A navy's trials unit needs an extra-large uncrewed submarine to try out equipment and ways of working under water without risking a crew. It must leave harbour, dive, patrol for days, stop and hover, turn on the spot, surface to report, and come home. Users change the payload between trips. They crane it in from above, and some payloads must leave downwards under water. Payloads are made neutral in sea water before loading. For some trials the boat also carries a long inert load outside, fitted and removed ashore.

The boat travels by road and ship, is craned into the water, and is moored and towed like a small workboat. It stays in sea water for weeks.

The maker is an established builder of underwater vehicles. It has fabrication, machining, forming, composites, coating and electrical shops, and the usual foundries, moulders and suppliers of subsea equipment.

| Item | Target or limit |
|---|---|
| Volume | 1 a year |
| Transport | Inside a 40-foot container, 12.03 × 2.35 × 2.39 m clear; aerials stowed, outside load and lifting gear off |
| Mass in air, bay empty, outside load on | 22 t at most |
| Working depth | 300 m, equipment sealed to IP68 |
| Bay payload | 5 t, about 9 m³ |
| Outside load | 533 mm diameter, 5.8 m long, 1.7 t |
| Propulsion | 20 kW at the shaft, 4 kN thrust |
| Harbour charging supply | 350 V DC |
| Endurance submerged | 5 days at patrol speed |
| Crane | Two-leg sling at 60° to the deck; 108 kN a leg with the bay empty; must also lift with it full |
| Towing; mooring | 49 kN; 17 kN on each mooring point |
| Aerials when surfaced | Tops at least 0.8 m above the water |
| Loss of all power at depth | Surfaces unaided |

## Design

**What the brief fixes**

At 300 m the sea presses with 1,025 × 9.81 × 300 = 3.0 MPa. Five days is 120 h. The crane case is 19 to 19.55 t with the bay empty and about 24.55 t with it full; I also allow a 2 g snatch. Dived, weight must equal displacement to within what trim water can correct.

**Keeping the sea's pressure off the big openings**

1. **Flooded hull, two dry vessels.** A dry bay would need a sealed opening of about 3.0 × 1.8 m, and 3 MPa on that is 16 MN. So the hull and bay flood, and the electronics sit dry in two steel vessels, one at each end of the bay. The aft module is the fore module turned end for end, so the two share most of their drawings and jigs.

2. **Vessels.** Each is 1.6 m across with a 19 mm wall in S355. Hoop stress is 3.0 × 800 / 19.05 = 126 MPa. I estimate first yield near 6 MPa, to be proved by test. Four ribs carry the feet, battery rails and lifting lug. The lids are 50 mm aluminium with an 8 mm spigot. Treated as a solid disc on a 320 mm radius, a lid sees 1.24 × 3.0 × (320/58)² = 113 MPa, before the connector holes raise it locally.

3. **Rounded-square section, 2.2 m wide.** The battery packs reach 1,160 mm from the axis on the diagonals. A round hull of the same width ends at 1,100 mm; this one reaches 1,260 mm.

4. **Batteries outside the vessels.** Eight pressure-tolerant packs of 52 kWh give 416 kWh at 350 V. Inside the vessels they would lose 1.41 m³ of displacement, and about 1.9 m³ more foam would have to replace it. Low on both sides, they also help stability.

**Floating, hovering and coming back**

5. **Neutral when dived.** I estimate 19.17 m³ displaced, or 19.65 t of sea water, against 19.55 t with the outside load. The sealed tubes that stiffen the doors add another 0.1 t of lift. Foam supplies 5.32 m³. A 0.43 m³ pair of trim tanks takes up the difference. Without the outside load the boat is 0.4 t lighter in water; the keel plate to replace it isn't in the model yet and must be drawn. The trim tanks lie 9.3 m apart, so pumping 50 kg out of one and 50 kg into the other pitches the boat about 9°, with its centre of gravity an estimated 145 mm below its centre of buoyancy. Their 7.94 mm stainless shells are flattest near the poles, with a radius of about 410 mm: 3.0 × 410 / (2 × 7.94) = 77 MPa.

6. **Open-bottomed ballast tanks.** Closed tanks would need pressure walls. Open ones see only their own head, so 4.76 mm aluminium serves. They add 1.53 m³ on the surface. They stand in the bay's ends and leave 1.9 m between them, which costs payload volume.

7. **Two ways up.** Two 40 l, 300 bar bottles blow the tanks, for about 0.6 t of lift at 300 m. Two steel blocks of 440 × 220 × 200 mm weigh 152 kg each and give 0.26 t when dropped. Their releases have their own batteries and timers.

**A bay that opens both ways**

8. **Side beams and rails.** Two 120 × 250 × 12.5 mm steel box beams bridge the bay. Payloads screw to M16 holes in two rails, so the doors carry none of the 5 t. A payload that leaves under water needs a cradle with a remote release, which has still to be designed. For the snatch I allow 250 kN m at the bay joint, 125 kN m a beam. At the drain holes that is about 295 MPa in S355, whose yield is 355 MPa, and the moment rises further towards mid-bay. The M30 bolts see an estimated 205 kN against a proof load of 337 kN.

9. **Doors.** Two leaves above and two below swing 100°. The ram's lever is shortest, 107 mm, with a top door fully open: 12 kN × 0.107 = 1.28 kN m. The heavier bottom leaf, about 128 kg with its centre 0.75 m from the hinge, needs at most 0.94 kN m. When shut, tapered bolts lock each leaf against seats, so the rams are unloaded.

**Steering and drive inside a container's width**

10. **X-shaped fins.** Level fins would stop at the container's half width, 1.175 m, and upright ones at its half height, 1.195 m. On the diagonals they reach 1.55 m. Each flap's actuator gives 285 N m. With the water force a third of the way along the 338 mm chord, that holds 2.5 kN, or 6.8 kPa, the dynamic pressure at 3.6 m/s. The 40 mm stock sees 34 MPa in torsion on its 35 mm core at the keyway.

11. **Direct drive.** 640 N m at 300 rpm is 20 kW. A geared motor would be smaller but adds a gearbox to seal and service in the tail. A propeller about 1 m across needs roughly 6 kW of ideal power for 4 kN at standstill. A taper-roller pair takes the thrust; the front bearing floats on a wave spring. The stator is bonded in its housing, and two dowels in radial slots also keep it from turning. At the 1,100 N m peak the shaft sees about 45 MPa at the front of the propeller keyway.

12. **Retracting thrusters.** A cross tunnel on the axis at the thrusters' station would cut through the trim tank. Four 300 N thrusters slide out 330 mm instead and stow behind flush covers.

13. **Masts.** Two masts rise 600 mm. Each lift stands 168 mm off its mast, and the guides are 440 mm apart. At a friction of 0.2, the bushes absorb only about 15% of the lift's push, so the mast does not jam.

**Making one boat**

- Skins: 6.35 mm marine aluminium. Laminate would need full-size moulds for one hull. The parallel body has no double curves, so its plates are cut flat and rolled.
- Nose: eight pressed gores in two basic shapes, welded together.
- Frames: steel or aluminium plate, drilled in jigs and painted after welding.
- Vessels: rolled barrel halves and hot-spun heads. Each stainless hatch ring is welded to its loose head and ground flat before the head joins the barrel.
- Flaps: a hollow extrusion gives bore, key and cavities together, though its die serves only four flaps a year.
- Propeller: three investment-cast bronze blades share one wax die and are welded to a turned hub.
- Shafts, pins and bushes: turned.
- Bought: packs, actuators, thrusters, pumps, valves, sensors, computers, connectors and seals.

**Cables and pipes**

- The starboard trunk along the bay carries the fore vessel's 350 V feeds and the control lines, the port trunk Ethernet and CAN; each also carries a battery lead.
- A lost computer heartbeat or a wet leak probe opens the pack and drive contactors and blows any ballast tank holding water.
- Trim water and vent lines are 14 × 2 mm stainless tube, because a hose could collapse with the sea outside and low pressure inside.
- Fourteen zinc anodes, 40 kg in all, protect the mixed metals. Their life must be worked out from the bare metal's area, for the weeks afloat.

**Assembly and service**

1. Weld and test the vessels; fit shelves and lids.
2. Add beams, foam, packs, bulkheads and end frames.
3. Build the bay's sides with their doors and join them by the ballast tanks.
4. Bolt the fore module, bay and aft module together; run the cables.
5. Fit skins, fins, flaps and propeller, then lifting rings, drop weights and outside load.

The electronics shelf leaves through the bay-side hatch. A ballast tank stands in front of it, so the module must first be unbolted from the bay.

**Check against the brief**

| Target | Verdict |
|---|---|
| 1 a year | Met: mostly rolled and welded plate; pressing dies are limited to the nose, tail and fins |
| Container | Inside size met, standard door missed: 12.00 × 2.27 × 2.35 m with the load hangers unbolted. Only 36 mm of height is left, and a standard door frame is lower, so it needs a high-cube container. May it travel in one, or must the welded lifting lugs be made removable and the fins come off too, as without the lugs it is still 2.27 m high? |
| 22 t | Met: rated 19 t, itemised estimate 19.55 t |
| 300 m, IP68 | To be pressure tested |
| 5 t payload | Not yet met: in a 2 g snatch the side beams come close to yield. Before the proof load they need a stronger section, worked out for the mid-bay moment with the usual lifting margin; it costs mass and foam |
| 9 m³ | Missed: about 6.5 m³. The full volume needs 1.9 × 9 / 6.5 = 2.6 m between the ballast tanks, and the container leaves no length for it. Is 6.5 m³ enough, or may the boat grow by 0.7 m and travel in a 45-foot container? |
| Outside load | Met: two bands clamp the 533 mm × 5.8 m load and a screw in each pegs it. In a 2 g snatch the fore band takes 55% of 33 kN: 9.1 kN, or 108 MPa, in each of its two M12 clamping screws. The bottom doors stay shut while it is on |
| 20 kW, 4 kN | Power not yet shown: the motor's 640 N m at 300 rpm is 20.1 kW, which leaves 3 N m for seal and bearing drag. Work out that drag and raise the motor's rating to cover it; thrust to be tested |
| 350 V | Nominal voltage matches; there is no charger aboard, so the harbour supply must control the charge and reach about 400 V to fill the packs. Can yours, or must a charger be added? |
| 5 days | To be tested: 416 / 120 = 3.5 kW average, of which electronics take about 0.7 kW |
| Crane | 108 kN a leg at 19 t, but at the estimated 19.55 t 111 kN on average and about 118 kN in the aft one. Can your crane gear take that, or must the boat shed mass? At 24.55 t 139 kN a leg on average and about 146 kN in the aft one, within the rings' 17 t (167 kN) rating; proof lift needed, with the bay full only once the side beams are stronger |
| Towing | Eye rated 5 t; proof pull needed |
| Mooring | Proof pull needed: a line 130 mm up puts 46 kN, 188 MPa, in the bollard's M20 screw |
| Aerials | Met by estimate: lower head's top 0.95 m above the water |
| Unaided surfacing | To be tested |

Hovering and turning on the spot also await trials, and range is unknown until drag is measured. Other weak spots are the 0.04 mm total play at the flap actuators' keys, the slanted resolver hole in the motor cover, and the tail panels' double seating on their straps. Ashore the boat needs a cradle or slings, or it rolls on its round load bands. A cradle that holds the hull itself must therefore be designed and delivered with the boat.

The model that follows still has the present side beams and no cradle. Both hold up the boat's release, because people work beside it on the crane and ashore. The bay's volume, still about 6.5 m³ in the model, holds it up too, unless you accept that.

design.py (build123d, millimetres) builds the pieces and their assembly, and ends with product, the parts list, where each made piece names the folder of its shop programs. Part 1 of 5:

FILE: design.py
"""XV an extra-large uncrewed submarine, with an inert dummy load under its keel.

Hull pieces are drawn about the hull's axis: x aft from the nose, y to starboard, z up.
A girth s runs over the skin from the middle of the deck down the starboard side; a depth is
measured in from the skin. The aft module is the fore module turned end for end.
"""

import functools
import math
from typing import NamedTuple

from build123d import *


# ---------------------------------------------------------------- sizes

# Stock plate
T4, T6, T8, T10, T13, T19, T25, T38 = 4.76, 6.35, 7.94, 9.53, 12.7, 19.05, 25.4, 38.1
SKIN = T6
LAND = T10  # tapped strips under the skin's seams
UNDER = SKIN + LAND
GAP = 1.5  # half a panel gap
ROOT_GAP = 0.08  # half the gap between trimmed edges that are butt welded

# Hull section: a rounded square of four crowns and four corners
HALF, CROWN_R, CORNER_R = 1100, 3200, 550
BEND = math.degrees(math.acos((CROWN_R - HALF) / (CROWN_R - CORNER_R) / math.sqrt(2))) - 45
CORNER = (CROWN_R - CORNER_R) * math.sin(math.radians(BEND))
DIAGONAL = CORNER * math.sqrt(2) + CORNER_R
S_CROWN = CROWN_R * math.radians(BEND)
QUARTER = 2 * S_CROWN + CORNER_R * math.radians(90 - 2 * BEND)
S_DECK, S_DOOR, S_COVER, S_LOW, S_KEEL = 740, 940, 1095, 2245, 2 * QUARTER

# Stations
LENGTH, X_MID = 12000, 5390
X_LIP, X_NOSE, X_DECK_SEAMS, X_BAY = 1510, 1580, (2075, 2940), 3890
X_TAIL, X_BAY_END = 2 * X_MID - X_NOSE, 2 * X_MID - X_BAY
X_FRAME = 1574  # front face of the end frame
X_A, X_B = X_FRAME + T13, X_BAY - T13  # a module lies between these faces
X_MODULE = (X_A + X_B) / 2
X_HOOP_A = 1650
X_HOOP_B = 2 * X_MODULE - X_HOOP_A
X_SHOULDER, X_ROUND, X_CONE, X_TIP = 9420, 10975, 11035, 11630
TIP_R, TAPER, SHOULDER = 150, 0.43, 150
WINDOW_R = 245

# Deck
COVER_X, COVER_LENGTH, COVER_PITCH = 3625, 450, 150
WELL_X, WELL_HALF, WELL_Z = 1290, 335, 950
LEAD_D, LEAD_Z, LEAD_BEND = 36, 1080, 75  # the round rim of the towing well
VENT_D, FLOOD_D, FLOOD_S = 50, 120, (160, 340)  # flood holes and their girths from the keel
PANEL_X, PANEL_LENGTH, PANEL_PITCH = (4638, 2 * X_MID - 4638), 1026, 410
PANEL_SIDE, PANEL_MIDDLE, PANEL_CORNER, PANEL_LAND = (485, 835), (GAP, 190), 50, 48
CLEAT_X, CLEAT_S = (3285, 9040), 570
MARKER_X, MARKER_S = (2085, 2895), -620
MODEM_X, MODEM_Y, KEY_X, STROBE_X = 3685, -120, 7450, 3550
LOG_AT, LOG_Z = (1750, 210), -930  # beyond the ends of the load
STUD_X, STUD_S = (4180, 5040), -335
BOLLARD_Y, BOLLARD_Z, GUSSET_OFF, X_SERVICE = 820, 720, 55, 3815  # under the covers
TOW_X = 1440
DRAUGHT_Z, TICK_X, TICK_W = range(400, 901, 50), (1630, 1680), 8
SLOT_X, SLOT_S = (X_HOOP_A, X_HOOP_A + 70), (S_LOW + 80, S_LOW + 560)  # set back to clear the hoop
FLANK_X, FLANK_Z = (850, 1070), (-120, 0, 120)  # screws on the nose's flanks

# Side beams
BEAM_Y, BEAM_Z, BEAM_W, BEAM_H, BEAM_WALL, BEAM_R = 980, -35, 120, 250, 12.5, 20
BEAM_TOP, BEAM_BOTTOM, BEAM_IN = BEAM_Z + BEAM_H / 2, BEAM_Z - BEAM_H / 2, BEAM_Y - BEAM_W / 2
BEAM_BOLTS = [(BEAM_Y + y, BEAM_Z + z) for y in (-38, 38) for z in (-175, 175)]
BEAM_VENT_D = 50
LEDGE_W, LEDGE_PITCH, X_LEDGE, X_PAYLOAD_PLUG = 100, 250, 4060, 4490  # the bay's payload rails
LEDGE_Y = BEAM_IN - LEDGE_W / 2 - 10
STRINGER_S, STRINGER_DEPTH = (725, 2275, S_KEEL), 85
STRINGER_GIRTHS = (*STRINGER_S, *(-s for s in STRINGER_S[:2]))

# Pressure vessels
X_VESSEL, VESSEL_R, BARREL, HEAD_DEPTH = 2500, 800, 1400, 480
HATCH_R, HATCH_OUT, HATCH_T, HATCH_BOLT_R = 320, 410, 50, 382
X_LID = BARREL / 2 + HEAD_DEPTH + HATCH_T
LID_SPIGOT, SPIGOT_PLAY, LID_BOLTS, LID_EYE_R = 8, 6, 16, 345
SEAL_R, SEAL_CORD, SEAL_GROOVE = (335, 352.5), 5, (6.35, 3.9)
PLUG_R, PLUG_ANGLES = 220, [15 + 30 * k for k in range(12)]
RIM_PLUG_R, RIM_PLUG_ANGLES, RELIEF_R = 280, [22.5 + 45 * k for k in range(8)], 100
RIB_X, RIB_R = (-580, -200, 200, 580), 860
FOOT_SCREW_X = 40  # to each side of a rib
RAIL, RAIL_AT, RAIL_HALF, RAIL_X = 50, 875, 320, (1670, 3794)
PACK = (1056, 580, 285)
PACK_X = (X_MODULE - 532, X_MODULE + 532)
KEEL_Z, WEIGHT = -870, (1320, 240, T25)
FLOOR_X, SHELF_Z, SHELF = 500, -180, (1300, 480)
UNIT_X, UNIT, BOARD_AT, BOARD, SPACER = (-520, -320, -120, 80, 280), (190, 400), ((500, -110), (500, 110)), (140, 140, 1.6), 8
FUSE_Y = [14 * k - 49 for k in range(8)]
PROBE_X, PROBE_Z = (-660, 660), -750

# Lifting points: a cross pin through a closed eye, and a soft ring on the pin's ends
LUG_T, EYE_Z, EYE_R, EYE_D, SLING = T38, 1146, 75, 45, 60
LIFT_PIN, THIMBLE_D, THIMBLE_W, THIMBLE_GAP = 42, 90, 50, 42
RING_R, RING_ROPE, RING_NECK, RING_FLARE = 160, 48, 55, 60

# Buoyancy foam
FOAM_X, FOAM_BOLT_X, FOAM_TOP, FOAM_SEAT = (1730, 3430), [X_VESSEL + x for x in RIB_X], 1222, 220
COLLAR_T, COLLAR_V, COLLAR_BOLTS = FOAM_TOP - RIB_R, (-415, 620), [(-300, 840), (300, 840)]
SLAB_Y, SLAB_TOP = (75, 835), 903
WALL_FOAM, BILGE_FOAM, RIB_FOAM, BEAM_FOAM_X = 585, 610, 350, (1740, 3660)
WALL_FOAM_X = [X_MID + x for x in (-1030, -360, 360, 1030)]
RIB_FOAM_X = [*((a + b) / 2 for a, b in zip(RIB_X, RIB_X[1:])), RIB_X[-1] + 190]
CONE_FOAM_HALF, CHEEK_Z, PACK_FOAM_R = 225, (-90, 430), (VESSEL_R + 2, RAIL_AT - 3)
FOAM_WASHER, FOAM_HOLE = 4, 25

# Main ballast tanks at the bay's ends, and drop weights under the fore vessel
X_BALLAST, BALLAST_LENGTH, BALLAST_HALF, BALLAST_Z = 4245, 390, 795, (-920, 420)
BALLAST_WEB_Y, TAB_Z, TAB_LENGTH, BALLAST_EAR = (-480, -160, 160, 480), (-780, -480, -180, 80, 300), 120, 110
BALLAST_ROOF, BALLAST_VENT_D, FLOAT_Z = BALLAST_Z[1] + T13, 70, -870
X_DROP, DROP_Y, DROP, DROP_PLAY = X_VESSEL + (RIB_X[0] + RIB_X[1]) / 2, 245, (440, 220, 200), 10
MAGNET_Z, MAGNET_H = -806, 60

# Trim tanks and thrusters
X_TANK_FRAME = 1154
STRUT = X_FRAME - X_TANK_FRAME - T13
X_TANK = X_TANK_FRAME - STRUT - T13 / 2
TANK_R, TANK_WALL, TANK_POLE_R, TANK_BOLT_R, STRUT_AT = 380, T8, 35, 430, 660
BOTTLE_X, BOTTLE_Z, BOTTLE_D, BOTTLE_HALF = 1005, 620, 267, 480
DIP_D, DIP_WALL, DIP_FEEDS, DIP_BEND, DIP_R = 14, 2, (40, 425), 53, 42
THRUSTER_X, THRUSTER_V, THRUSTER_W, THRUSTER_STROKE = 930, 245, (930, 790), 330
HATCHWAY_X, HATCHWAY_HALF = (760, 1090), 135

# Bay doors
HINGE_X = (X_MID - 1370, X_MID, X_MID + 1370)
HINGE_BACK, HINGE_DEPTH, NECK, DOOR_GAP, DOOR_SWING = 118, 45, (136, 206), 5, 100
ARM_T, SPOKE, CLEVIS, HINGE_PIN = T25, 50, 32, 16
CRANK, RAM_LENGTH, POST, EYE = 240, 700, 60, 30
POST_FLANGE, PIN_FLANGE, FLANGE_T, POST_SPIGOT = (60, 46), (50, 38), 12, (30, 12)  # flanges: outer and screw radius; spigot: diameter and length
TUBE_D, TUBE_WALL, TUBE_DEPTH, ARM_DEPTH = 120, 6, 85, 115
LATCH_S, LATCH_DEPTH, LATCH_D, LATCH_STROKE, LATCH_BOLTS = 270, 66, 24, 45, 35  # the girth is counted from a leaf's free edge

# Masts
X_MAST, Y_MAST, MAST_D, MAST_WALL, MAST_FOOT, MAST_TOP, MAST_STROKE = 3720, 590, 90, 5, -450, 760, 600
MAST_PLAY, MAST_WAY = 1.6, 34
GUIDE_Z, LIFT_X, LIFT_Y = (260, 700), X_B - 40, 470

# Fins and flaps, drawn upright; r is the distance from the axis
FIN_TIP, FIN_ROOT, FIN_LEAD, FIN_SWEEP, FIN_END = 1550, 360, 10570, 0.99, 11095
FIN_ELLIPSE = ((890, 100), (330, 52))  # half length and half thickness at root and tip
FIN_EDGE_R, FIN_RIBS = 14, (650, 1010, 1420)
SPAR_T, SPAR_DEPTHS, SPAR_PLAY, FIN_FRAME_X = T38, (100, 76, 50), 2, (10680, 10900)  # a spar's depth at each rib
X_STOCK, STOCK_D, FLAP_R, FLAP_END, FLAP_ROOT, FLAP_SPAN, FLAP_SWING = 11120, 40, 40, 11458, 431, 1098, 30
KEY_W, KEY_DEPTH = 12, 5
SERVO_R, X_MOTOR_FRAME = 270, 11200
TAIL_VENTS, TAIL_VENT_OFF, STRAP_HALF = (9740, 9930, 10120), 365, (60, 75)

# Propulsion; z runs aft from the motor's mounting face
X_MOTOR = X_MOTOR_FRAME + T19
HUB_Z, HUB_LENGTH, HUB_R, PITCH, RAKE = 417, 190, (150, 88), 900, 0.15
SHAFT_TAPER = ((30, 447), (22.2, 603))
PROP_ANGLE = 10
FRONT_BEARING_Z, WAVE_WASHER = (36, 56), 2.5
# Blade outline from astern: height along the blade, trailing edge, leading edge, thickness
BLADE = [(70, -10, 92, 48), (120, -12, 148, 42), (175, -15, 205, 33), (240, -22, 236, 26), (310, -36, 236, 20),
         (380, -62, 213, 16), (430, -90, 174, 13), (470, -110, 120, 10), (497, -110, 55, 8), (512, -85, -10, 6)]

# Inert dummy load
LOAD_X, LOAD_R, LOAD_Z = (2350, 8150), 266.5, -1378
HANGER_R, HANGER_T, LOAD_WAY = LOAD_R + 20, T25, 4650
BAND_GAP, BAND_EAR, BAND_BOLT_Y, LOAD_PIN = 3, 30, 298, (12, 35)
AXIS_HEIGHT = HANGER_R - LOAD_Z

ALU, ALU_BAR, STEEL, STAINLESS = "aluminium 5052-H32", "aluminium 6061-T6", "structural steel S355", "stainless steel 316"
BRONZE, ACETAL = "phosphor bronze", "acetal (POM)"
HULL_PAINT, FRAME_PAINT, VESSEL_PAINT = "#363d49 paint", "#9a9ea3 paint", "#6f7d2c paint"
BLACK, WHITE, YELLOW = "#17181b plastic", "#e4e4e0 plastic", "#e8c33a plastic"

# ---------------------------------------------------------------- places

X, Y, Z = Vector(1, 0, 0), Vector(0, 1, 0), Vector(0, 0, 1)
HERE = Location()


def sin(angle):
    return math.sin(math.radians(angle))


def cos(angle):
    return math.cos(math.radians(angle))


def polar(r, angle):
    return r * cos(angle), r * sin(angle)


def turn(angle):
    """About the hull's axis, from upright toward starboard."""
    return Rot(-angle, 0, 0)


def outward(angle):
    return Vector(0, sin(angle), cos(angle))


def about(x):
    """End for end about the station x."""
    return Pos(2 * x, 0, 0) * Rot(0, 0, 180)


def aim(at, way):
    """Puts a round piece's origin at a point and its axis along a way."""
    return Location(Plane(origin=at, z_dir=way))


def every(outer, inner):
    return [a * b for a in outer for b in inner]


def point(place, p):
    return (place * Pos(*p)).position


def direction(place, way):
    return point(place, way) - place.position


ENDS = [HERE, about(X_MID)]
MODULE_SIDES = every(ENDS, [HERE, about(X_MODULE)])
VESSELS = every(ENDS, [Pos(X_VESSEL, 0, 0)])
VESSEL_ENDS = every(VESSELS, [Location(Plane((0, 0, 0), x_dir=Z, z_dir=way)) for way in (-X, X)])
QUADRANTS = [turn(a) for a in (0, 90, 180, 270)]
FINS = [turn(a) for a in (45, 135, 225, 315)]
MOTOR = Location(Plane((X_MOTOR, 0, 0), x_dir=Z, z_dir=X))
PROPELLER = MOTOR * Rot(0, 0, PROP_ANGLE)
MASTS = [Pos(X_MAST, side * Y_MAST, 0) for side in (1, -1)]
GUIDES = every(MASTS, [Pos(0, 0, z) for z in GUIDE_Z])
FOOT_REACH = math.hypot(LIFT_X - X_MAST, Y_MAST - LIFT_Y)
FOOT_ANGLE = math.degrees(math.atan2(Y_MAST - LIFT_Y, LIFT_X - X_MAST))
MAST_FEET = [mast * Pos(0, 0, MAST_FOOT - T13) * Rot(0, 0, -side * FOOT_ANGLE) for mast, side in zip(MASTS, (1, -1))]

# ---------------------------------------------------------------- the parallel body


def lean(s):
    """The skin's normal at a girth, in degrees from upright."""
    quarter, rest = divmod(s + S_CROWN, QUARTER)
    if rest < 2 * S_CROWN:
        return 90 * quarter + math.degrees((rest - S_CROWN) / CROWN_R)
    return 90 * quarter + BEND + math.degrees((rest - 2 * S_CROWN) / CORNER_R)


def girth(s, depth=0.0):
    """(y, z) at a girth and depth."""
    angle = lean(s)
    quarter, rest = divmod(s + S_CROWN, QUARTER)
    if rest < 2 * S_CROWN:
        p = outward(90 * quarter) * (HALF - CROWN_R) + outward(angle) * (CROWN_R - depth)
    else:
        p = outward(90 * quarter + 45) * CORNER * math.sqrt(2) + outward(angle) * (CORNER_R - depth)
    return p.Y, p.Z


def on_skin(x, s, depth=0.0):
    return Vector(x, *girth(s, depth))


def skin_plane(x, s):
    """Touches the skin; its y runs along the girth."""
    return Plane(on_skin(x, s), x_dir=X, z_dir=outward(lean(s)))


def knuckles(s0, s1):
    """s0, s1, and the girths between them at which the radius changes."""
    changes = [q * QUARTER + way * S_CROWN for q in range(-2, 6) for way in (-1, 1)]
    return [s0, *(s for s in changes if s0 < s < s1), s1]


def arcs(s0, s1, depth):
    marks = knuckles(s0, s1)
    return [Edge.make_three_point_arc(*(girth(s, depth) for s in (a, (a + b) / 2, b))) for a, b in zip(marks, marks[1:])]


def band(s0, s1, depth=0.0, t=SKIN):
    """The section of a rolled plate."""
    ends = [Edge.make_line(girth(s, depth), girth(s, depth + t)) for s in (s0, s1)]
    return Face(Wire([*arcs(s0, s1, depth), *arcs(s0, s1, depth + t), *ends]))


def rolled(x0, x1, s0, s1, depth=0.0, t=SKIN):
    """A plate that follows the skin between two stations and two girths."""
    return Solid.extrude(Plane.YZ.offset(x0) * band(s0, s1, depth, t), X * (x1 - x0))


def opening(x0, x1, s0, s1):
    return rolled(x0, x1, s0, s1, -10, 40)


def half_section(depth):
    """The starboard half of the room inside a depth."""
    return Face(Wire([*arcs(0, S_KEEL, depth), Edge.make_line(girth(0, depth), girth(S_KEEL, depth))]))


# ---------------------------------------------------------------- nose and tail
# Rows are (x, half width, half diagonal). The dies' faces are lofted through them in narrow flats

OCTANT = [BEND * k / 4 for k in range(4)] + [BEND + (45 - BEND) * k / 9 for k in range(10)]
FLATS = [90 * q + a for q in range(-2, 3) for a in OCTANT + [90 - b for b in OCTANT[-2:0:-1]]]


def cone_r(x):
    return TIP_R + TAPER * (X_TIP - x)


def nose_row(angle):
    width = HALF * sin(angle)
    return X_LIP * (1 - cos(angle)), width, width * (1 + (DIAGONAL / HALF - 1) * sin(angle) ** 3)


def shoulder_row(share):
    run = SHOULDER * share**2
    fall = (DIAGONAL - cone_r(X_ROUND)) / (X_ROUND - X_SHOULDER)
    return X_SHOULDER + SHOULDER * (2 * share - 1), HALF - run * (HALF - cone_r(X_ROUND)) / (X_ROUND - X_SHOULDER), DIAGONAL - run * fall


NOSE = [*(nose_row(a) for a in range(9, 91, 3)), (X_NOSE + 30, HALF, DIAGONAL)]
TAIL = [(X_TAIL - 30, HALF, DIAGONAL), *(shoulder_row(k / 8) for k in range(9)), *((x, cone_r(x), cone_r(x)) for x in (X_ROUND, X_TIP))]


def inset(rows, depth):
    """The rows of the surface that lies a depth further in."""
    def slope(k, i):
        near = [(a, b) for a, b in zip(rows, rows[1:]) if rows[k] in (a, b)]
        return sum(math.degrees(math.atan2(b[i] - a[i], b[0] - a[0])) for a, b in near) / len(near)

    return [(x + depth * sin(slope(k, 1)), a - depth * cos(slope(k, 1)), d - depth * (1 - sin(slope(k, 1)) * sin(slope(k, 2))) / cos(slope(k, 2)))
            for k, (x, a, d) in enumerate(rows)]


def row_at(rows, x):
    a, b = next((a, b) for a, b in zip(rows, rows[1:]) if x <= b[0])
    return tuple(u + (v - u) * (x - a[0]) / (b[0] - a[0]) for u, v in zip(a, b))


def stand_off(row, angle):
    """How far from the axis the flat with this normal stands."""
    _, width, diagonal = row
    angle = min(angle % 90, -angle % 90)
    between = (diagonal - width) / (cos(BEND) + (math.sqrt(2) - 1) * sin(BEND) - 1)
    corner = between * sin(BEND)
    radius = diagonal - math.sqrt(2) * corner
    if angle < BEND:
        return (width - between - radius) * cos(angle) + between + radius
    return corner * (cos(angle) + sin(angle)) + radius


def corners(lines):
    """Where each line (normal angle, stand-off) meets the next: (along the sine, along the cosine)."""
    return [((k * cos(a) - h * cos(b)) / sin(b - a), (h * sin(b) - k * sin(a)) / sin(b - a)) for (a, h), (b, k) in zip(lines, lines[1:])]


def hull_grid(rows, a0, a1):
    return [[Vector(row[0], y, z) for y, z in corners([(a, stand_off(row, a)) for a in FLATS if a0 <= a <= a1])] for row in rows]


def between(outer, inner):
    """The solid between two grids of points."""
    def rim(grid):
        return grid[0] + [row[-1] for row in grid[1:]] + grid[-1][-2::-1] + [row[0] for row in grid[-2::-1]]

    loops = [(a[j], a[j + 1], b[j + 1], b[j]) for grid in (outer, inner) for a, b in zip(grid, grid[1:]) for j in range(len(a) - 1)]
    for p, q, u, v in zip(rim(outer), rim(outer)[1:], rim(inner), rim(inner)[1:]):
        loops += [(p, q, v), (p, v, u)]
    return Solid(Shell([Face(Wire.make_polygon(loop)) for loop in loops]))


def pressed(rows, a0, a1, depth=0.0, t=SKIN):
    """Untrimmed plate on the nose or tail, over the normals a0 to a1."""
    return between(hull_grid(inset(rows, depth), a0, a1), hull_grid(inset(rows, depth + t), a0, a1))


def sector(a0, a1):
    return Face(Wire.make_polygon([(0, 0), *((2000 * sin(a), 2000 * cos(a)) for a in (a0, a1))]))


def meet(rows, x, angle, across=0.0):
    """Point and normal where a line at this angle, set off across from the axis, leaves the hull."""
    row, ahead = row_at(rows, x), row_at(rows, x + 0.01)
    reach, a = min(((stand_off(row, a) - across * sin(a - angle)) / cos(a - angle), a) for a in (f + 90 * round(angle / 90) for f in FLATS) if abs(a - angle) < 80)
    normal = outward(a) - X * (stand_off(ahead, a) - stand_off(row, a)) / 0.01
    return X * x + outward(angle) * reach + outward(angle + 90) * across, normal.normalized()


def meridian(rows, x0, x1, angle, across=0.0, t=0.0):
    """(x, height) along the edge of a plate, t thick, that lies against these rows."""
    stations = [x0, *(row[0] for row in rows if x0 + 2 < row[0] < x1 - 2), x1]
    return [(x, min(meet(rows, x, angle, across + v)[0].dot(outward(angle)) for v in (-t / 2, t / 2))) for x in stations]


def fin_lead(r):
    return FIN_LEAD - FIN_SWEEP * (FIN_TIP - r)


FIN_FLATS = [-10, 8, 22, 36, 48, 58, 66, 73, 78, 81, 83, 85, 86.5, 88, 89, 90, 91, 92, 93, 94, 95.5, 97, 99, 102, 106, 112]


def fin_lines(r, depth=0.0):
    """The flats of the fin's +y flank at a height; normals are counted from dead ahead."""
    def off(height, ellipse, a):
        p, q = ellipse
        return math.hypot((p - FIN_EDGE_R) * cos(a), (q - FIN_EDGE_R) * sin(a)) + FIN_EDGE_R - (fin_lead(height) + p) * cos(a)

    lines = []
    for a in FIN_FLATS:
        root, tip = off(FIN_ROOT, FIN_ELLIPSE[0], a), off(FIN_TIP, FIN_ELLIPSE[1], a)
        rate = (tip - root) / (FIN_TIP - FIN_ROOT)
        lines.append((a, root + rate * (r - FIN_ROOT) - depth * math.hypot(1, rate)))
    return lines


def fin_flank(r, depth=0.0):
    return [(-ahead, y) for y, ahead in corners(fin_lines(r, depth))]


def fin_grid(depth):
    return [[Vector(x, y, r) for x, y in fin_flank(r, depth)] for r in (FIN_ROOT, FIN_TIP)]


def fin_section(r, depth=0.0):
    flank = [(x, y) for x, y in fin_flank(r, depth) if y > 1]
    return Face(Wire.make_polygon(flank + [(x, -y) for x, y in reversed(flank)]))


def on_fin(x, r):
    """Point and normal on the fin's +y flank."""
    y, a, rate = min(((h + x * cos(a)) / sin(a), a, k - h) for (a, h), (_, k) in zip(fin_lines(r), fin_lines(r + 1)) if a > 0)
    return Vector(x, y, r), Vector(-cos(a), sin(a), -rate).normalized()


# ---------------------------------------------------------------- mechanisms' layout


class Door(NamedTuple):
    """A starboard door in the (y, z) plane. sense: +1 if it opens anticlockwise there."""
    edge: float
    free: float
    sense: int
    crank: float
    ram: float

    @property
    def s_pivot(self):
        return self.edge - self.sense * HINGE_BACK

    @property
    def pivot(self):
        return girth(self.s_pivot, HINGE_DEPTH)

    @property
    def along(self):
        return -lean(self.s_pivot) + 90 * (1 - self.sense)

    def spoke(self, r, angle):
        """A point of the gooseneck, an angle inboard of the skin's direction."""
        return tuple(p + q for p, q in zip(self.pivot, polar(r, self.along - self.sense * angle)))

    @property
    def pin(self):
        return self.spoke(CRANK, self.crank)

    @property
    def foot(self):
        return tuple(p + q for p, q in zip(self.pin, polar(RAM_LENGTH, self.ram)))

    @property
    def s_latch(self):
        return self.free - self.sense * LATCH_S


TOP, BOTTOM = Door(S_DOOR, 0, -1, 88, 271), Door(S_LOW, S_KEEL, 1, 50, 186)
X_RAM = X_BAY + POST + EYE / 2 + 0.2
X_ARM_FACE = HINGE_X[0] - ARM_T / 2
PIN_POST = X_ARM_FACE - X_RAM - EYE / 2 - 0.2
RAMS = every(ENDS, [Location(Plane((X_RAM, *door.foot), x_dir=X, z_dir=(0, *polar(-1, door.ram)))) for door in (TOP, BOTTOM)])
FOOT_POSTS = every(ENDS, [aim((X_BAY, *door.foot), X) for door in (TOP, BOTTOM)])
PIN_POSTS = every(ENDS, [aim((X_ARM_FACE, *door.pin), -X) for door in (TOP, BOTTOM)])
LATCH_GIRTHS = [side * door.s_latch for side in (1, -1) for door in (TOP, BOTTOM)]
LATCHES = every(ENDS, [Location(Plane(on_skin(X_BAY, s, LATCH_DEPTH), x_dir=outward(lean(s)), z_dir=X)) for s in LATCH_GIRTHS])

THRUSTER_LEAN = 90 + OCTANT[6]
SLIDES = every(ENDS, [turn(side * THRUSTER_LEAN) * Pos(0, side * THRUSTER_V, 0) for side in (1, -1)])
DUCTS = [slide * aim((THRUSTER_X, T19 / 2, THRUSTER_W[k // 2]), Y) for k, slide in enumerate(SLIDES)]
TAIL_AHEAD = [(2 * X_MID - x, a, d) for x, a, d in reversed(TAIL)]  # the tail, turned to lie as the nose does
PACKS = every(ENDS, [turn(a) * Pos(x, 0, RAIL_AT) for a in (135, 225) for x in PACK_X])
FOAMS = every(ENDS, [turn(45), turn(-45)])
COLLARS = every(ENDS, QUADRANTS)
BALLASTS = every(ENDS, [Pos(X_BALLAST, 0, 0)])
MAGNETS = [Pos(X_DROP, side * DROP_Y, MAGNET_Z) for side in (1, -1)]
SHELVES = every(VESSELS, [Pos(0, 0, SHELF_Z)])
BOARDS = [every(SHELVES, [Pos(x, y, T10 + SPACER)]) for x, y in BOARD_AT]
BOARD_HOLES = [(i * (BOARD[0] / 2 - 6), j * (BOARD[1] / 2 - 6)) for i in (-1, 1) for j in (-1, 1)]
LIDS = every(VESSEL_ENDS, [Pos(0, 0, X_LID)])
PLUG_SEATS, RIM_SEATS = ([Pos(*polar(r, a), HATCH_T) for a in angles] for r, angles in ((PLUG_R, PLUG_ANGLES), (RIM_PLUG_R, RIM_PLUG_ANGLES)))
RELIEF_SEAT, PORT_SEAT, EYE_SEAT = (Pos(r, 0, HATCH_T) for r in (RELIEF_R, -RELIEF_R, LID_EYE_R))
CLEATS = [Pos(x, 0, 0) * side for x in CLEAT_X for side in (HERE, Rot(0, 0, 180))]
BOLLARD_SHELVES = every(ENDS, [Pos(0, side * BOLLARD_Y, BOLLARD_Z - T19) for side in (1, -1)])
HANGERS = every(ENDS, [Pos(X_BAY + HANGER_T / 2, 0, LOAD_Z)])
LOAD_PINS = every(HANGERS, [aim(outward(135) * HANGER_R, outward(135))])
SLINGS = every(VESSELS, [Pos(0, 0, EYE_Z) * Rot(0, -SLING, 0) * Pos((EYE_D - LIFT_PIN) / 2, 0, 0)])

# ---------------------------------------------------------------- screws and their holes

THREAD_PITCH = {3: 0.5, 4: 0.7, 5: 0.8, 6: 1, 8: 1.25, 10: 1.5, 12: 1.75, 16: 2, 20: 2.5, 24: 3, 30: 3.5}
CLEARANCE = {3: 3.4, 4: 4.5, 5: 5.5, 6: 6.6, 8: 9, 10: 11, 12: 13.5, 16: 17.5, 20: 22, 30: 33}
CAP_HEAD = {3: 5.5, 4: 7, 5: 8.5, 6: 10, 8: 13, 10: 16, 12: 18, 16: 24, 20: 30, 30: 45}
HEX_KEY = {3: 2.5, 4: 3, 5: 4, 6: 5, 8: 6, 10: 8, 12: 10, 16: 14, 20: 17, 30: 22}
NUT = {16: (24, 14.8), 20: (30, 18), 30: (46, 25.6)}
SUNK_HEAD = 2.24


class Screw(NamedTuple):
    """at: under the head; way: toward the tip; grip: what it clamps before its thread or nut."""
    kind: str
    d: int
    length: int
    at: tuple
    way: tuple
    grip: float

    @property
    def name(self):
        return f"{self.kind} M{self.d}x{self.length}"

    def deep(self, depth):
        return Vector(self.at) + Vector(self.way) * depth

    def moved(self, place):
        return self._replace(at=tuple(point(place, self.at)), way=tuple(direction(place, self.way)))


class Hole(NamedTuple):
    at: tuple
    way: tuple
    d: float
    depth: float
    tap: float = 0
    tap_depth: float = 0
    sink: float = 0
    ream: float = 0


def sunk(at, normal, d=8, length=16, grip=SKIN):
    return Screw("Countersunk screw", d, length, tuple(at), tuple(-Vector(normal)), grip)


def cap(at, way, d, length, grip):
    return Screw("Cap screw", d, length, tuple(at), tuple(way), grip)


def bolt(at, way, d, length, grip):
    return Screw("Bolt", d, length, tuple(at), tuple(way), grip)


def tie(at, way, grip):
    """A long bolt through foam, on its load washer."""
    return Screw("Tie bolt", 10, grip + FOAM_WASHER + 19, tuple(Vector(at) - Vector(way) * FOAM_WASHER), tuple(way), grip + FOAM_WASHER)


def skin_screws(stations, girths, **size):
    return [sunk(on_skin(x, s, -size.get("grip", 0)), outward(lean(s)), **size) for s in girths for x in stations]


def spread(middle, *offsets):
    return sorted({middle + way * offset for offset in offsets for way in (-1, 1)})


def at_each(places, screws):
    return [screw.moved(place) for place in places for screw in screws]


def both_sides(screws):
    return screws + [s._replace(at=(s.at[0], -s.at[1], s.at[2]), way=(s.way[0], -s.way[1], s.way[2])) for s in screws]


def cover_screw(rows, x):
    """It lies in the plane of the thruster's carrier."""
    p, normal = meet(rows, x, THRUSTER_LEAN, THRUSTER_V)
    return sunk(p, (X * normal.X + outward(THRUSTER_LEAN) * normal.dot(outward(THRUSTER_LEAN))).normalized())


def spar_screw(x, r, depth):
    """Through the fin's flank and a rib, it draws the rib's window against the spar."""
    p, normal = on_fin(x, r)
    return sunk(p, normal, 8, 50, (p.Y - depth / 2) / normal.Y)


def ring_of(count, r, z, start=0.0):
    return [(*polar(r, start + 360 * k / count), z) for k in range(count)]


RING_OCTANT = (S_CROWN / 4, S_CROWN * 3 / 4, S_CROWN + CORNER_R * math.radians(OCTANT[9] - BEND))
RING_S = [q * QUARTER + way * s for q in range(4) for way in (-1, 1) for s in RING_OCTANT]
SPARSE_S = [s for s in RING_S if min(abs(abs(s - S_KEEL) - off) for off in (RING_OCTANT[1], QUARTER - RING_OCTANT[2])) > 1]  # wider apart under the belly
PAIRS = [x + way * 30 for x in spread(0, 0, PANEL_PITCH) for way in (-1, 1)]
PANEL_ENDS = spread(0, PANEL_LENGTH / 2 + 25)
PANEL_SCREWS = (skin_screws(PAIRS, (PANEL_SIDE[0] - 28, PANEL_SIDE[1] + 28, PANEL_MIDDLE[1] + 28))
                + skin_screws(PANEL_ENDS, (60, 125, *spread(sum(PANEL_SIDE) / 2, 60, 115)))
                + skin_screws(spread(0, 0, PANEL_PITCH), (PANEL_SIDE[0] + 25, PANEL_SIDE[1] - 25, PANEL_MIDDLE[1] - 25))
                + skin_screws(spread(0, PANEL_LENGTH / 2 - 25), (92, *spread(sum(PANEL_SIDE) / 2, 88))))
DECK_SCREW_X = (1900, *spread(X_DECK_SEAMS[0], 55), 2340, 2650, *spread(X_DECK_SEAMS[1], 55), 3490)
MID_RIB_X = spread(X_MID, 685)
CORNER_EYES = [(x, side * RING_OCTANT[2]) for x in (X_NOSE - 35, X_TAIL - 35) for side in (1, -1)]
TAIL_SCREW_X = range(9390, 10950, 190)
PLATE_SCREW = dict(d=5, length=10, grip=T4)
FIN_SCREWS = [(10800, FIN_RIBS[1]), *((11020, r) for r in FIN_RIBS)]
SPAR_X = [x + T19 + SPAR_T / 2 for x in FIN_FRAME_X]
LONGERON_SCREWS = (1110, 1200)
RING_ANGLES = [90 * q + way * OCTANT[7] for q in range(4) for way in (-1, 1)]
WEDGE_GRIP = SKIN + 0.08  # the heads bear on the hollow side of the cone
FLAP_SCREWS = (FLAP_ROOT + 260, FLAP_ROOT + FLAP_SPAN - 40)


def ring_screws(x, girths):
    """A ring of flush screws, less those whose places the corner eyes take."""
    return skin_screws([x], [s for s in girths if (x, s) not in CORNER_EYES])


def strip_screws(s):
    """Through a strip and the edge of each bollard cover."""
    row = skin_screws(spread(COVER_X, 0, COVER_PITCH), [s], length=25, grip=T6)
    return at_each(ENDS, both_sides([screw._replace(grip=T6 + SKIN) for screw in row]))


SCREWS = {
    # Skin: flush stainless screws
    "nose ring": ring_screws(X_NOSE - 35, [s for s in RING_S if abs(s) > WELL_HALF]),
    "nose flanks": at_each(QUADRANTS[1::2], [sunk(*meet(NOSE, x, 0, v)) for x in FLANK_X for v in FLANK_Z]),
    "tail ring": skin_screws([X_TAIL + 35], RING_S),
    "module rings": ring_screws(X_NOSE + 35, SPARSE_S) + ring_screws(X_TAIL - 35, SPARSE_S),
    "corner eyes": [cap(on_skin(x, s, -8), -outward(lean(s)), 8, 25, 8 + SKIN) for x, s in CORNER_EYES],
    "belly": at_each(ENDS, skin_screws([X_BAY - 45], [s for s in SPARSE_S if abs(s - S_KEEL) < S_KEEL - S_LOW])
                     + skin_screws(spread(X_MODULE, 300, 800), spread(S_KEEL, 40))),
    "deck": at_each(ENDS, skin_screws(DECK_SCREW_X, (-590, 590))),
    "low seam": at_each(MODULE_SIDES, skin_screws(spread(X_MODULE, 0, 250, 500, 750, 1000), [S_LOW - 45])),
    "bay sides": at_each(ENDS, skin_screws(spread(X_MID, 100, 360, 620, 890, 1160, 1440), [S_LOW - 45])
                         + skin_screws(spread(X_MID, 450, 860, 1250), [S_DOOR + 40]) + skin_screws([*spread(X_MID, 40), *MID_RIB_X], range(1120, 2150, 200))),
    "bollard covers": strip_screws(S_COVER - 30),
    "cover strips": strip_screws(S_DECK + 35),
    "vent panels": at_each(every(ENDS, [Pos(x, 0, 0) for x in PANEL_X]), PANEL_SCREWS),
    "cleats": at_each(CLEATS, skin_screws(spread(0, 58), [CLEAT_S + 40], **PLATE_SCREW)),
    "markers": [s for x in MARKER_X for s in skin_screws(spread(x, 70), [MARKER_S], **PLATE_SCREW)],
    "pad eyes": [cap(on_skin(x, s, -8), -outward(lean(s)), 8, 16, 8) for x, s in ((X_MID - 45, 895), (X_MID + 45, -895))],
    "deck studs": [cap(on_skin(x, STUD_S, -10), -outward(lean(STUD_S)), 6, 16, 10) for x in STUD_X],
    "tail seams": [sunk(*meet(TAIL, x, angle, v)) for angle in range(0, 360, 45) for x in TAIL_SCREW_X for v in (-35, 35) if angle % 90 == 0 or x < 9900]
                  + [sunk(*meet(TAIL, X_CONE - 25, angle)) for angle in RING_ANGLES],
    "tail tip": [sunk(*meet(TAIL, X_CONE + 25, angle)) for angle in RING_ANGLES],
    "thruster covers": [s for end, rows in zip(ENDS, (NOSE, TAIL_AHEAD))
                        for s in at_each([end], both_sides([cover_screw(rows, x) for x in (830, 930, 1035)]))],
    "fin flanks": at_each(FINS, both_sides([sunk(*on_fin(x, r)) for x, r in FIN_SCREWS])),
    "fin spars": at_each(FINS, [spar_screw(x, r, depth) for x in SPAR_X for r, depth in zip(FIN_RIBS, SPAR_DEPTHS)]),
    "fin tips": at_each(FINS, [sunk((x, 0, FIN_TIP), Z, 12, 30, T13) for x in SPAR_X]),
    "flaps": at_each(FINS, [sunk((X_STOCK, FLAP_R, r), Y, 8, 35, FLAP_R - STOCK_D / 2) for r in FLAP_SCREWS]),
    "wedges": at_each(FINS, [cap(*(lambda p, n: (p - n * WEDGE_GRIP, n))(*meet(TAIL, x, 0)), 6, 20, WEDGE_GRIP) for x in (11230, 11340)]),
    # Structure
    "vessel feet": at_each(VESSELS, both_sides([cap((x, BEAM_Y, BEAM_TOP + T19), -Z, 20, 40, T19) for rib in RIB_X for x in spread(rib, FOOT_SCREW_X)])),
    "end frames": at_each(ENDS, both_sides([bolt((X_A + T19, y, z), -X, 20, 55, T19 + T13) for y, z in BEAM_BOLTS])),
    "bay joints": at_each(ENDS, both_sides([bolt((X_B - T38, y, z), X, 30, 120, 2 * T38 + T13) for y, z in BEAM_BOLTS])),
    "stringers": at_each(ENDS, [cap(on_skin(x, s, 56), way, 12, 35, T13) for x, way in ((X_FRAME, X), (X_BAY, -X)) for s in STRINGER_GIRTHS]),
    "tail frame": at_each(FINS, [cap((2 * X_MID - X_A, 0, r), X, 12, 35, T13) for r in LONGERON_SCREWS]),
    "weights": at_each(VESSELS[:1], [cap((x + 40, 0, KEEL_Z - T19 - WEIGHT[2]), Z, 20, 45, WEIGHT[2]) for x in RIB_X]),
    "foam": at_each(FOAMS, [tie((x, 0, FOAM_TOP), -Z, FOAM_TOP - RIB_R) for x in FOAM_BOLT_X]),
    "collars": at_each(COLLARS, [tie((X_FRAME - COLLAR_T, v, r), X, COLLAR_T) for v, r in COLLAR_BOLTS]),
    "trays": at_each(BALLASTS, [cap((x, y, BEAM_Z + T13), -Z, 12, 30, T13) for x in (-130, 130) for y in spread(0, LEDGE_Y)]),
    "ballast valves": at_each(BALLASTS, [cap((x, y, BALLAST_ROOF + 12), -Z, 8, 25, 12) for x in (-70, 70) for y in (-45, 45)]),
    "magnets": at_each(MAGNETS, [cap((x, y, -12), Z, 10, 30, 12) for x in (-125, 125) for y in (-35, 35)]),
    "hangers": at_each(ENDS, [bolt((X_BAY + HANGER_T, y, z), -X, 16, 60, T13 + HANGER_T) for y in (-130, 130) for z in (-940, -1020)]),
    "bands": at_each(HANGERS, [cap((0, y, -BAND_GAP - BAND_EAR), Z, 12, 60, BAND_EAR + 2 * BAND_GAP) for y in spread(0, BAND_BOLT_Y)]),
    "tow eye": [cap((TOW_X + x, y, WELL_Z + 15), -Z, 16, 35, 15) for x in (-35, 35) for y in (-115, 115)],
    # Vessels and their contents
    "lids": at_each(VESSEL_ENDS, [cap(p, -Z, 12, 70, HATCH_T) for p in ring_of(LID_BOLTS, HATCH_BOLT_R, X_LID + HATCH_T)]),
    "shelves": at_each(SHELVES, [cap((x, y, T10), -Z, 8, 25, T10) for x in (-FLOOR_X, FLOOR_X) for y in (-222, 222)]),
    "units": at_each(SHELVES, [cap((x + dx, y, 0), Z, 6, 20, T10) for x in UNIT_X for dx, y in ((-70, -170), (70, -170), (0, 170))]),
    "boards": [s for pair in zip(*BOARDS) for s in at_each(pair, [cap((x, y, BOARD[2]), -Z, 3, 16, BOARD[2] + SPACER) for x, y in BOARD_HOLES])],
    "packs": at_each(PACKS, [cap((x, y, 15), -Z, 12, 35, 15) for x in (-420, 420) for y in (-RAIL_HALF, RAIL_HALF)]),
    # Tanks, thrusters and sensors
    "frame struts": at_each(every(ENDS, QUADRANTS), [cap((X_A, STRUT_AT, STRUT_AT), -X, 16, 35, T13)]),
    "tank frames": at_each(every(ENDS, QUADRANTS), [cap((X_TANK_FRAME, STRUT_AT, STRUT_AT), X, 16, 35, T13)]),
    "tank struts": at_each(every(ENDS, QUADRANTS), [cap((X_TANK_FRAME + T13, 0, TANK_BOLT_R), -X, 16, 35, T13)]),
    "tanks": at_each(every(ENDS, QUADRANTS), [cap((X_TANK - T13 / 2, 0, TANK_BOLT_R), X, 16, 35, T13)]),
    "sonar struts": at_each(FINS[::2], [cap((X_TANK + T13 / 2, 0, TANK_BOLT_R), -X, 16, 35, T13)]),
    "sonar plate": at_each(FINS[::2], [cap((X_TANK - STRUT - 1.5 * T13, 0, TANK_BOLT_R), X, 16, 35, T13)]),
    "sonar": at_each(FINS, [cap((X_TANK - STRUT - T13 / 2, 0, 110), -X, 8, 25, T13)]),
    "pumps": at_each(ENDS, [cap((X_TANK_FRAME + T13, y, z), -X, 10, 30, T13) for y in (-160, 160) for z in (-560, -660)]),
    "bottles": at_each(ENDS, [cap((X_TANK_FRAME + T13, y, z), -X, 10, 30, T13) for y in (-220, 220) for z in spread(BOTTLE_Z, 70)]),
    "slides": at_each(SLIDES, [cap((X_TANK_FRAME + T13, 0, w), -X, 10, 30, T13) for w in (380, 780)]),
    "carriers": at_each(SLIDES, [cap((x, -T19 / 2, w), Y, 10, 30, T19) for x, w in ((1012, 465), (1056, 375))]),
    "ducts": at_each(DUCTS, [cap(p, -Z, 6, 20, 8) for p in ring_of(3, 114, 8, 90)]),
    "logs": at_each(ENDS, [cap((X_FRAME, y, LOG_Z), X, 10, 30, T13) for y in spread(LOG_AT[1], 50)]),
    "modem": [cap((X_BAY, MODEM_Y + y, 960), -X, 8, 25, T13) for y in (-30, 30)],
    "anodes": at_each(ENDS, both_sides([cap((X_BAY + 25, y, z), -X, 10, 35, 25) for y, z in ((200, 700), (480, -760))])),
    "tail anodes": at_each([turn(90), turn(-90)], [cap((FIN_FRAME_X[1] + T19 + 25, 0, 290), -X, 10, 40, 25)]),
    "frame anodes": at_each(ENDS, both_sides([cap((X_TANK_FRAME - 25, 330, -660), X, 10, 35, 25)])),
    "bollards": at_each(BOLLARD_SHELVES, [cap((x, 0, 0), Z, 20, 45, T19) for x in spread(COVER_X, 95)]),
    # Drives
    "ram feet": at_each(FOOT_POSTS, [cap(p, Z, 12, 25, T13) for p in ring_of(4, POST_FLANGE[1], -T13, 45)]),
    "ram pins": at_each(PIN_POSTS, [cap(p, -Z, 10, 35, FLANGE_T) for p in ring_of(4, PIN_FLANGE[1], FLANGE_T, 45)]),

    "latches": at_each(LATCHES, [cap((x, y, FLANGE_T), -Z, 10, 25, FLANGE_T) for x in spread(0, LATCH_BOLTS) for y in spread(0, LATCH_BOLTS)]),
    "foot washers": at_each(ENDS, [cap((X_BAY + POST + EYE + 5, *door.foot), -X, 8, 20, 4) for door in (TOP, BOTTOM)]),
    "pin washers": at_each(ENDS, [cap((X_ARM_FACE - PIN_POST - EYE - 5, *door.pin), X, 8, 20, 4) for door in (TOP, BOTTOM)]),
    "mast guides": both_sides([cap((X_BAY, Y_MAST + y, z + T19 / 2), -X, 8, 30, T13) for y in (-40, 40) for z in GUIDE_Z]),
    "mast bushes": at_each(GUIDES, [cap(p, -Z, 5, 16, 6) for p in ring_of(2, 61, T19 + 6, 90)]),
    "mast lifts": both_sides([cap((X_BAY, LIFT_Y, z), -X, 8, 25, T13) for z in (220, 900)]),
    "mast feet": both_sides([cap((LIFT_X, LIFT_Y, MAST_FOOT - T13), Z, 12, 30, T13)]),
    "mast plugs": at_each(MAST_FEET, [cap(p, Z, 8, 30, T13) for p in ring_of(3, 30, 0, 60)]),
    "mast heads": at_each(MASTS, [cap((0, y, MAST_TOP), Z, 6, 20, T10) for y in (-54, 54)]),
    "servos": at_each(FINS, [cap((X_STOCK + x, y, SERVO_R + T19), -Z, 8, 30, T19) for x in (-25, 25) for y in (-43, 43)]),
    "motor front": at_each([MOTOR], [cap(p, Z, 8, 35, 20) for p in ring_of(6, 165, 0, 30)]),
    "motor rear": at_each([MOTOR], [cap(p, -Z, 8, 35, 18) for p in ring_of(6, 165, 303, 30)]),
    "seal carrier": at_each([MOTOR], [cap(p, -Z, 8, 35, 20) for p in ring_of(4, 66, 390)]),
    "motor": at_each([MOTOR], [cap(p, -Z, 10, 35, 20) for p in ring_of(6, 188, 20)]),
    "compensator": [cap((FIN_FRAME_X[1] + T19, y, -z), -X, 8, 30, T19) for y, z in ((-45, 300), (45, 300))],
    "propeller cap": at_each([PROPELLER], [cap(p, -Z, 8, 35, 20) for p in ring_of(4, 62, HUB_Z + HUB_LENGTH + 20, 45)]),
}
ALL_SCREWS = [screw for screws in SCREWS.values() for screw in screws]


def tapped(at, way, d, engaged):
    pitch = THREAD_PITCH[d]
    return Hole(tuple(at), tuple(way), d - pitch, engaged + 4 * pitch, d, engaged + 2 * pitch)


def screw_holes(part, places, screws):
    """The holes that these screws need in a piece, whichever copy they pass through."""
    box, holes, solid = part.bounding_box(optimal=False), [], part.solids()[0]
    lo, hi, reach = tuple(box.min), tuple(box.max), box.diagonal / 2 + 300

    def holds(p):
        return all(a <= v <= b for a, v, b in zip(lo, p, hi)) and solid.is_inside(p)

    def known(at, way, within):
        return any(math.dist(h.at, at) < within and (Vector(h.at) - at).cross(Vector(way)).length < 0.1 for h in holes)

    near = [screw.moved(back) for place in places for middle, back in [(tuple(point(place, box.center())), place.inverse())] for screw in screws if math.dist(screw.at, middle) < reach]
    for screw in sorted(near, key=lambda screw: screw.kind != "Countersunk screw"):
        if known(screw.at, screw.way, screw.grip + 1):
            continue
        inside = next((depth for depth in (1, screw.grip / 2, screw.grip - 1) if holds(screw.deep(depth))), None)
        if inside and not known(screw.at, screw.way, 80):
            sink = SUNK_HEAD * screw.d * (screw.kind == "Countersunk screw" and inside == 1)
            holes.append(Hole(screw.at, screw.way, CLEARANCE[screw.d], screw.grip + 3, sink=sink))
        elif not inside and screw.kind != "Bolt" and holds(screw.deep(screw.grip + 2.5)) and not known(tuple(screw.deep(screw.grip)), screw.way, 15):
            holes.append(tapped(screw.deep(screw.grip), screw.way, screw.d, screw.length - screw.grip))
    return holes


def hole_solid(hole, seam):
    r = (hole.ream or hole.d) / 2
    steps = [(r, hole.depth), (0, hole.depth + 0.3 * hole.d)]
    if hole.tap:
        steps = [(hole.tap / 2, -2), (hole.tap / 2, hole.tap_depth), (r, hole.tap_depth), *steps]
    elif hole.sink:
        steps = [(hole.sink / 2 + 2, -2), (r, hole.sink / 2 - r), *steps]
    else:
        steps = [(r, -2), *steps]
    profile = Face(Wire.make_polygon([(radius, 0, z) for radius, z in [(0, -2), *steps]]))
    return Solid.revolve(profile, 360, Axis.Z).moved(aim(hole.at, hole.way) * Rot(0, 0, seam))


# ---------------------------------------------------------------- the list of pieces


class Piece(NamedTuple):
    make: object
    places: list
    words: dict


PIECES = {}


def piece(name, places, material, finish, holes=(), screws="", **words):
    """Lists a piece with the places of its copies, and drills it: its own holes and those of its screws."""
    def listed(build):
        @functools.cache
        @functools.wraps(build)
        def make():
            blank = build()
            drilled = [*holes, *screw_holes(blank, places, [s for key in screws.split(", ") if key for s in SCREWS[key]])]
            with BuildPart() as p:
                add(blank)
                left = drilled
                for seam in (65, 25, 110):  # a countersink in curved plate may take only with its seam turned
                    if left:
                        add([hole_solid(hole, seam) for hole in left], mode=Mode.SUBTRACT)
                        left = [hole for hole in left if hole.sink and p.part.is_inside(Vector(hole.at) + Vector(hole.way))]
            part = p.part
            part.blank, part.holes, part.title = (lambda: blank), drilled, name
            return part

        source = {} if "bought" in words else {"folder": build.__name__.removeprefix("make_")}
        PIECES[name] = Piece(make, places, {**source, "material": material, "finish": finish, **words})
        return make

    return listed


def revolved(*profile):
    """A round piece from its (radius, z) outline."""
    with BuildPart() as p:
        with BuildSketch(Plane.XZ):
            Polygon(*profile, align=None)
        revolve(axis=Axis.Z)
    return p.part


def sleeve(inside, outside, z0, z1, lead=0.0):
    """A ring by its diameters, with a lead-in chamfer on both outer edges."""
    r = outside / 2
    rim = [(r - lead, z0), (r, z0 + lead), (r, z1 - lead), (r - lead, z1)] if lead else [(r, z0), (r, z1)]
    return revolved((inside / 2, z0), *rim, (inside / 2, z1))


def strip(x0, x1, s0, s1, depth=0.0, t=SKIN, openings=(), vents=()):
    """A rolled plate with square openings (x0, x1, s0, s1) and round ones (x, s, d)."""
    with BuildPart() as p:
        add(rolled(x0, x1, s0, s1, depth, t))
        for window in openings:
            add(opening(*window), mode=Mode.SUBTRACT)
        for x, s, d in vents:
            with BuildSketch(Plane(on_skin(x, s), x_dir=X, z_dir=outward((lean(s - d / 2) + lean(s + d / 2)) / 2))):
                Circle(d / 2)
            extrude(amount=40, both=True, mode=Mode.SUBTRACT)
    return p.part


def block(x, y, z):
    """A box between pairs of coordinates."""
    return Solid.make_box(x[1] - x[0], y[1] - y[0], z[1] - z[0], Plane((x[0], y[0], z[0])))


def rod(d, start, end):
    way = Vector(end) - Vector(start)
    return Solid.make_cylinder(d / 2, way.length, Plane(start, z_dir=way))


def unit(*solids, less=()):
    """The outside of a bought unit."""
    with BuildPart() as p:
        add(list(solids))
        if less:
            add(list(less), mode=Mode.SUBTRACT)
    return p.part


# ---------------------------------------------------------------- skin of the parallel body

X_PANEL = X_NOSE + GAP
COVER_SPAN = spread(COVER_X, COVER_LENGTH / 2)
DOOR_CORNER = 95


def girth_at(z):
    """Where the skin stands at a height, above the axis."""
    if z > CROWN_R * sin(BEND):
        return S_CROWN + CORNER_R * math.radians(math.degrees(math.acos((z - CORNER) / CORNER_R)) - BEND)
    return QUARTER - CROWN_R * math.asin(z / CROWN_R)


def side_panel():
    """The ticks of the draught scale are cut through it."""
    ticks = [(*TICK_X, *spread(girth_at(z), TICK_W / 2)) for z in DRAUGHT_Z]
    return strip(X_PANEL, X_BAY, S_DECK + GAP, S_LOW - GAP, openings=[(*COVER_SPAN, S_DECK - 10, S_COVER), *ticks])


@piece("Side panel right", ENDS, ALU, HULL_PAINT, screws="module rings, corner eyes, low seam")
def make_side_panel_right():
    return side_panel()


@piece("Side panel left", ENDS, ALU, HULL_PAINT, screws="module rings, corner eyes, low seam")
def make_side_panel_left():
    return mirror(side_panel(), Plane.XZ)


def bay_panel():
    """Butt welded to a side panel and dressed flush: the two are longer than the laser's table."""
    with BuildPart() as p:
        add(rolled(X_BAY, X_MID - GAP, S_DOOR - 52, S_LOW - GAP))
        add(opening(X_BAY + DOOR_CORNER - 15, X_MID, S_DOOR - 60, S_DOOR), mode=Mode.SUBTRACT)
        with BuildSketch(skin_plane(X_BAY + DOOR_CORNER, S_DOOR - 25)):
            with Locations((0, 25 - DOOR_CORNER)):
                Circle(DOOR_CORNER + 2)
            with Locations((-15, -100)):
                Rectangle(200, 300, align=(Align.MAX, Align.MIN), mode=Mode.INTERSECT)
        extrude(amount=40, both=True, mode=Mode.SUBTRACT)
    return p.part


@piece("Bay panel right", ENDS, ALU, HULL_PAINT, screws="bay sides")
def make_bay_panel_right():
    return bay_panel()


@piece("Bay panel left", ENDS, ALU, HULL_PAINT, screws="bay sides")
def make_bay_panel_left():
    return mirror(bay_panel(), Plane.XZ)


LOG_WAY = (LOG_AT[0], S_KEEL - LOG_AT[1], 190)
DROP_WAY = (*spread(X_DROP, DROP[0] / 2 + DROP_PLAY), *spread(S_KEEL - DROP_Y, DROP[1] / 2 + DROP_PLAY))


def belly_panel(fore, *more):
    """The fore panels have the way out for a drop weight, and a flood slot; that is bridged where the two rolled radii meet."""
    above, below = spread(QUARTER + S_CROWN, 10)
    stations = [x for x in spread(X_MODULE + 150, 0, 260, 520, 780) if not fore or x > DROP_WAY[1] + FLOOD_D]
    floods = [(x, S_KEEL - s, FLOOD_D) for x in stations for s in FLOOD_S]
    return strip(X_PANEL, X_BAY, S_LOW + GAP, S_KEEL - GAP, openings=[(*SLOT_X, SLOT_S[0], above), (*SLOT_X, below, SLOT_S[1]), DROP_WAY] * fore, vents=floods + list(more))


@piece("Belly panel right", ENDS[:1], ALU, HULL_PAINT, screws="module rings, belly")
def make_belly_panel_right():
    return belly_panel(True, LOG_WAY)


@piece("Belly panel left", ENDS[:1], ALU, HULL_PAINT, screws="module rings, belly")
def make_belly_panel_left():
    return mirror(belly_panel(True), Plane.XZ)


@piece("Aft belly port", ENDS[1:], ALU, HULL_PAINT, screws="module rings, belly")
def make_aft_belly_port():
    return belly_panel(False, LOG_WAY)


@piece("Aft belly starboard", ENDS[1:], ALU, HULL_PAINT, screws="module rings, belly")
def make_aft_belly_starboard():
    return mirror(belly_panel(False), Plane.XZ)


def deck_panel(x0, x1, openings=(), vents=()):
    return strip(x0, x1, GAP - S_DECK, S_DECK - GAP, openings=openings, vents=vents)


def end_deck():
    return deck_panel(X_PANEL, X_DECK_SEAMS[0] - GAP, vents=[(1830, 0, VENT_D)])


def lug_deck():
    with BuildPart() as p:
        add(deck_panel(X_DECK_SEAMS[0] + GAP, X_DECK_SEAMS[1] - GAP))
        with BuildSketch(skin_plane(X_VESSEL, 0)):
            SlotOverall(420, 130)
        extrude(amount=40, both=True, mode=Mode.SUBTRACT)
    return p.part


@piece("Fore deck", [HERE], ALU, HULL_PAINT, screws="module rings, deck, markers")
def make_fore_deck():
    return end_deck()


@piece("Stern deck", [ENDS[1]], ALU, HULL_PAINT, screws="module rings, deck, cleats")
def make_stern_deck():
    return end_deck()


@piece("Fore lug deck", [HERE], ALU, HULL_PAINT, screws="deck, markers")
def make_fore_lug_deck():
    return lug_deck()


@piece("Aft lug deck", [ENDS[1]], ALU, HULL_PAINT, screws="deck")
def make_aft_lug_deck():
    return lug_deck()


@piece("Mast deck", [HERE], ALU, HULL_PAINT, screws="deck, cleats, markers")
def make_mast_deck():
    masts = [(X_MAST, s, 172) for s in spread(0, Y_MAST + 4)]
    reliefs = [(X_MAST, X_BAY + 10, *spread(s, 3.5)) for s in spread(0, S_CROWN)]  # between the two rolled radii
    return deck_panel(X_DECK_SEAMS[1] + GAP, X_BAY, reliefs, [*masts, (3370, 0, VENT_D), (MODEM_X, MODEM_Y, 130), (STROBE_X, 0, 30.5)])


@piece("Aft deck", [ENDS[1]], ALU, HULL_PAINT, screws="deck")
def make_aft_deck():
    return deck_panel(X_DECK_SEAMS[1] + GAP, X_BAY, vents=[(3580, 0, VENT_D), (2 * X_MID - KEY_X, 0, 30.5)])


COVERS = every(ENDS, [HERE, about(COVER_X)])


@piece("Bollard cover", COVERS, ALU, "#454a54 paint", screws="bollard covers, cover strips")
def make_bollard_cover():
    return strip(COVER_SPAN[0] + 2 * GAP, COVER_SPAN[1] - 2 * GAP, S_DECK + GAP, S_COVER - 2 * GAP, vents=[(COVER_X, s, VENT_D) for s in (850, 1000)])


@piece("Cover strap", COVERS, ALU, HULL_PAINT, screws="bollard covers")
def make_cover_strap():
    return strip(*spread(COVER_X, 180), S_COVER - 55, S_COVER + 45, SKIN, LAND)


@piece("Cover strip", COVERS, ALU, "#8b8f98 paint", screws="cover strips")
def make_cover_strip():
    """Clamps the cover's upper edge."""
    return strip(COVER_SPAN[0] + 2 * GAP, COVER_SPAN[1] - 2 * GAP, S_DECK + 2 * GAP, S_DECK + 65, -T6, T6)


@piece("Cover sill", COVERS, ALU, "#8b8f98 paint", screws="bollard covers")
def make_cover_sill():
    """Clamps the cover's lower edge."""
    return strip(COVER_SPAN[0] + 2 * GAP, COVER_SPAN[1] - 2 * GAP, S_COVER - 57, S_COVER - 2 * GAP, -T6, T6)


@piece("Cleat plate", CLEATS, STAINLESS, "stainless steel", screws="cleats")
def make_cleat_plate():
    """The D-shaped mooring plate at the deck's edge; it lies on the skin."""
    with BuildPart() as p:
        add(rolled(-80, 80, CLEAT_S - 110, CLEAT_S + 85, -T4, T4))
        with BuildSketch(skin_plane(0, CLEAT_S)):
            with Locations((0, -25)):
                Circle(78)
                Rectangle(156, 150, align=(Align.CENTER, Align.MIN))
                Circle(40, mode=Mode.SUBTRACT)
                Rectangle(80, 55, align=(Align.CENTER, Align.MIN), mode=Mode.SUBTRACT)
        extrude(amount=40, both=True, mode=Mode.INTERSECT)
    return p.part


@piece("Marker plate", [Pos(x, 0, 0) for x in MARKER_X], ALU, "white paint", screws="markers")
def make_marker_plate():
    return strip(-108, 108, *spread(MARKER_S, 50), -T4, T4)


PAD_EYE = dict(bought="pad eye, 316, M8 fixing", grams=260)


def pad_eye():
    return unit(block((-18, 80), (-22, 22), (0, 8)), rod(44, (48, -6, 12), (48, 6, 12)), less=[rod(20, (48, -8, 18), (48, 8, 18)), block((0, 90), (-30, 30), (-20, 0))])
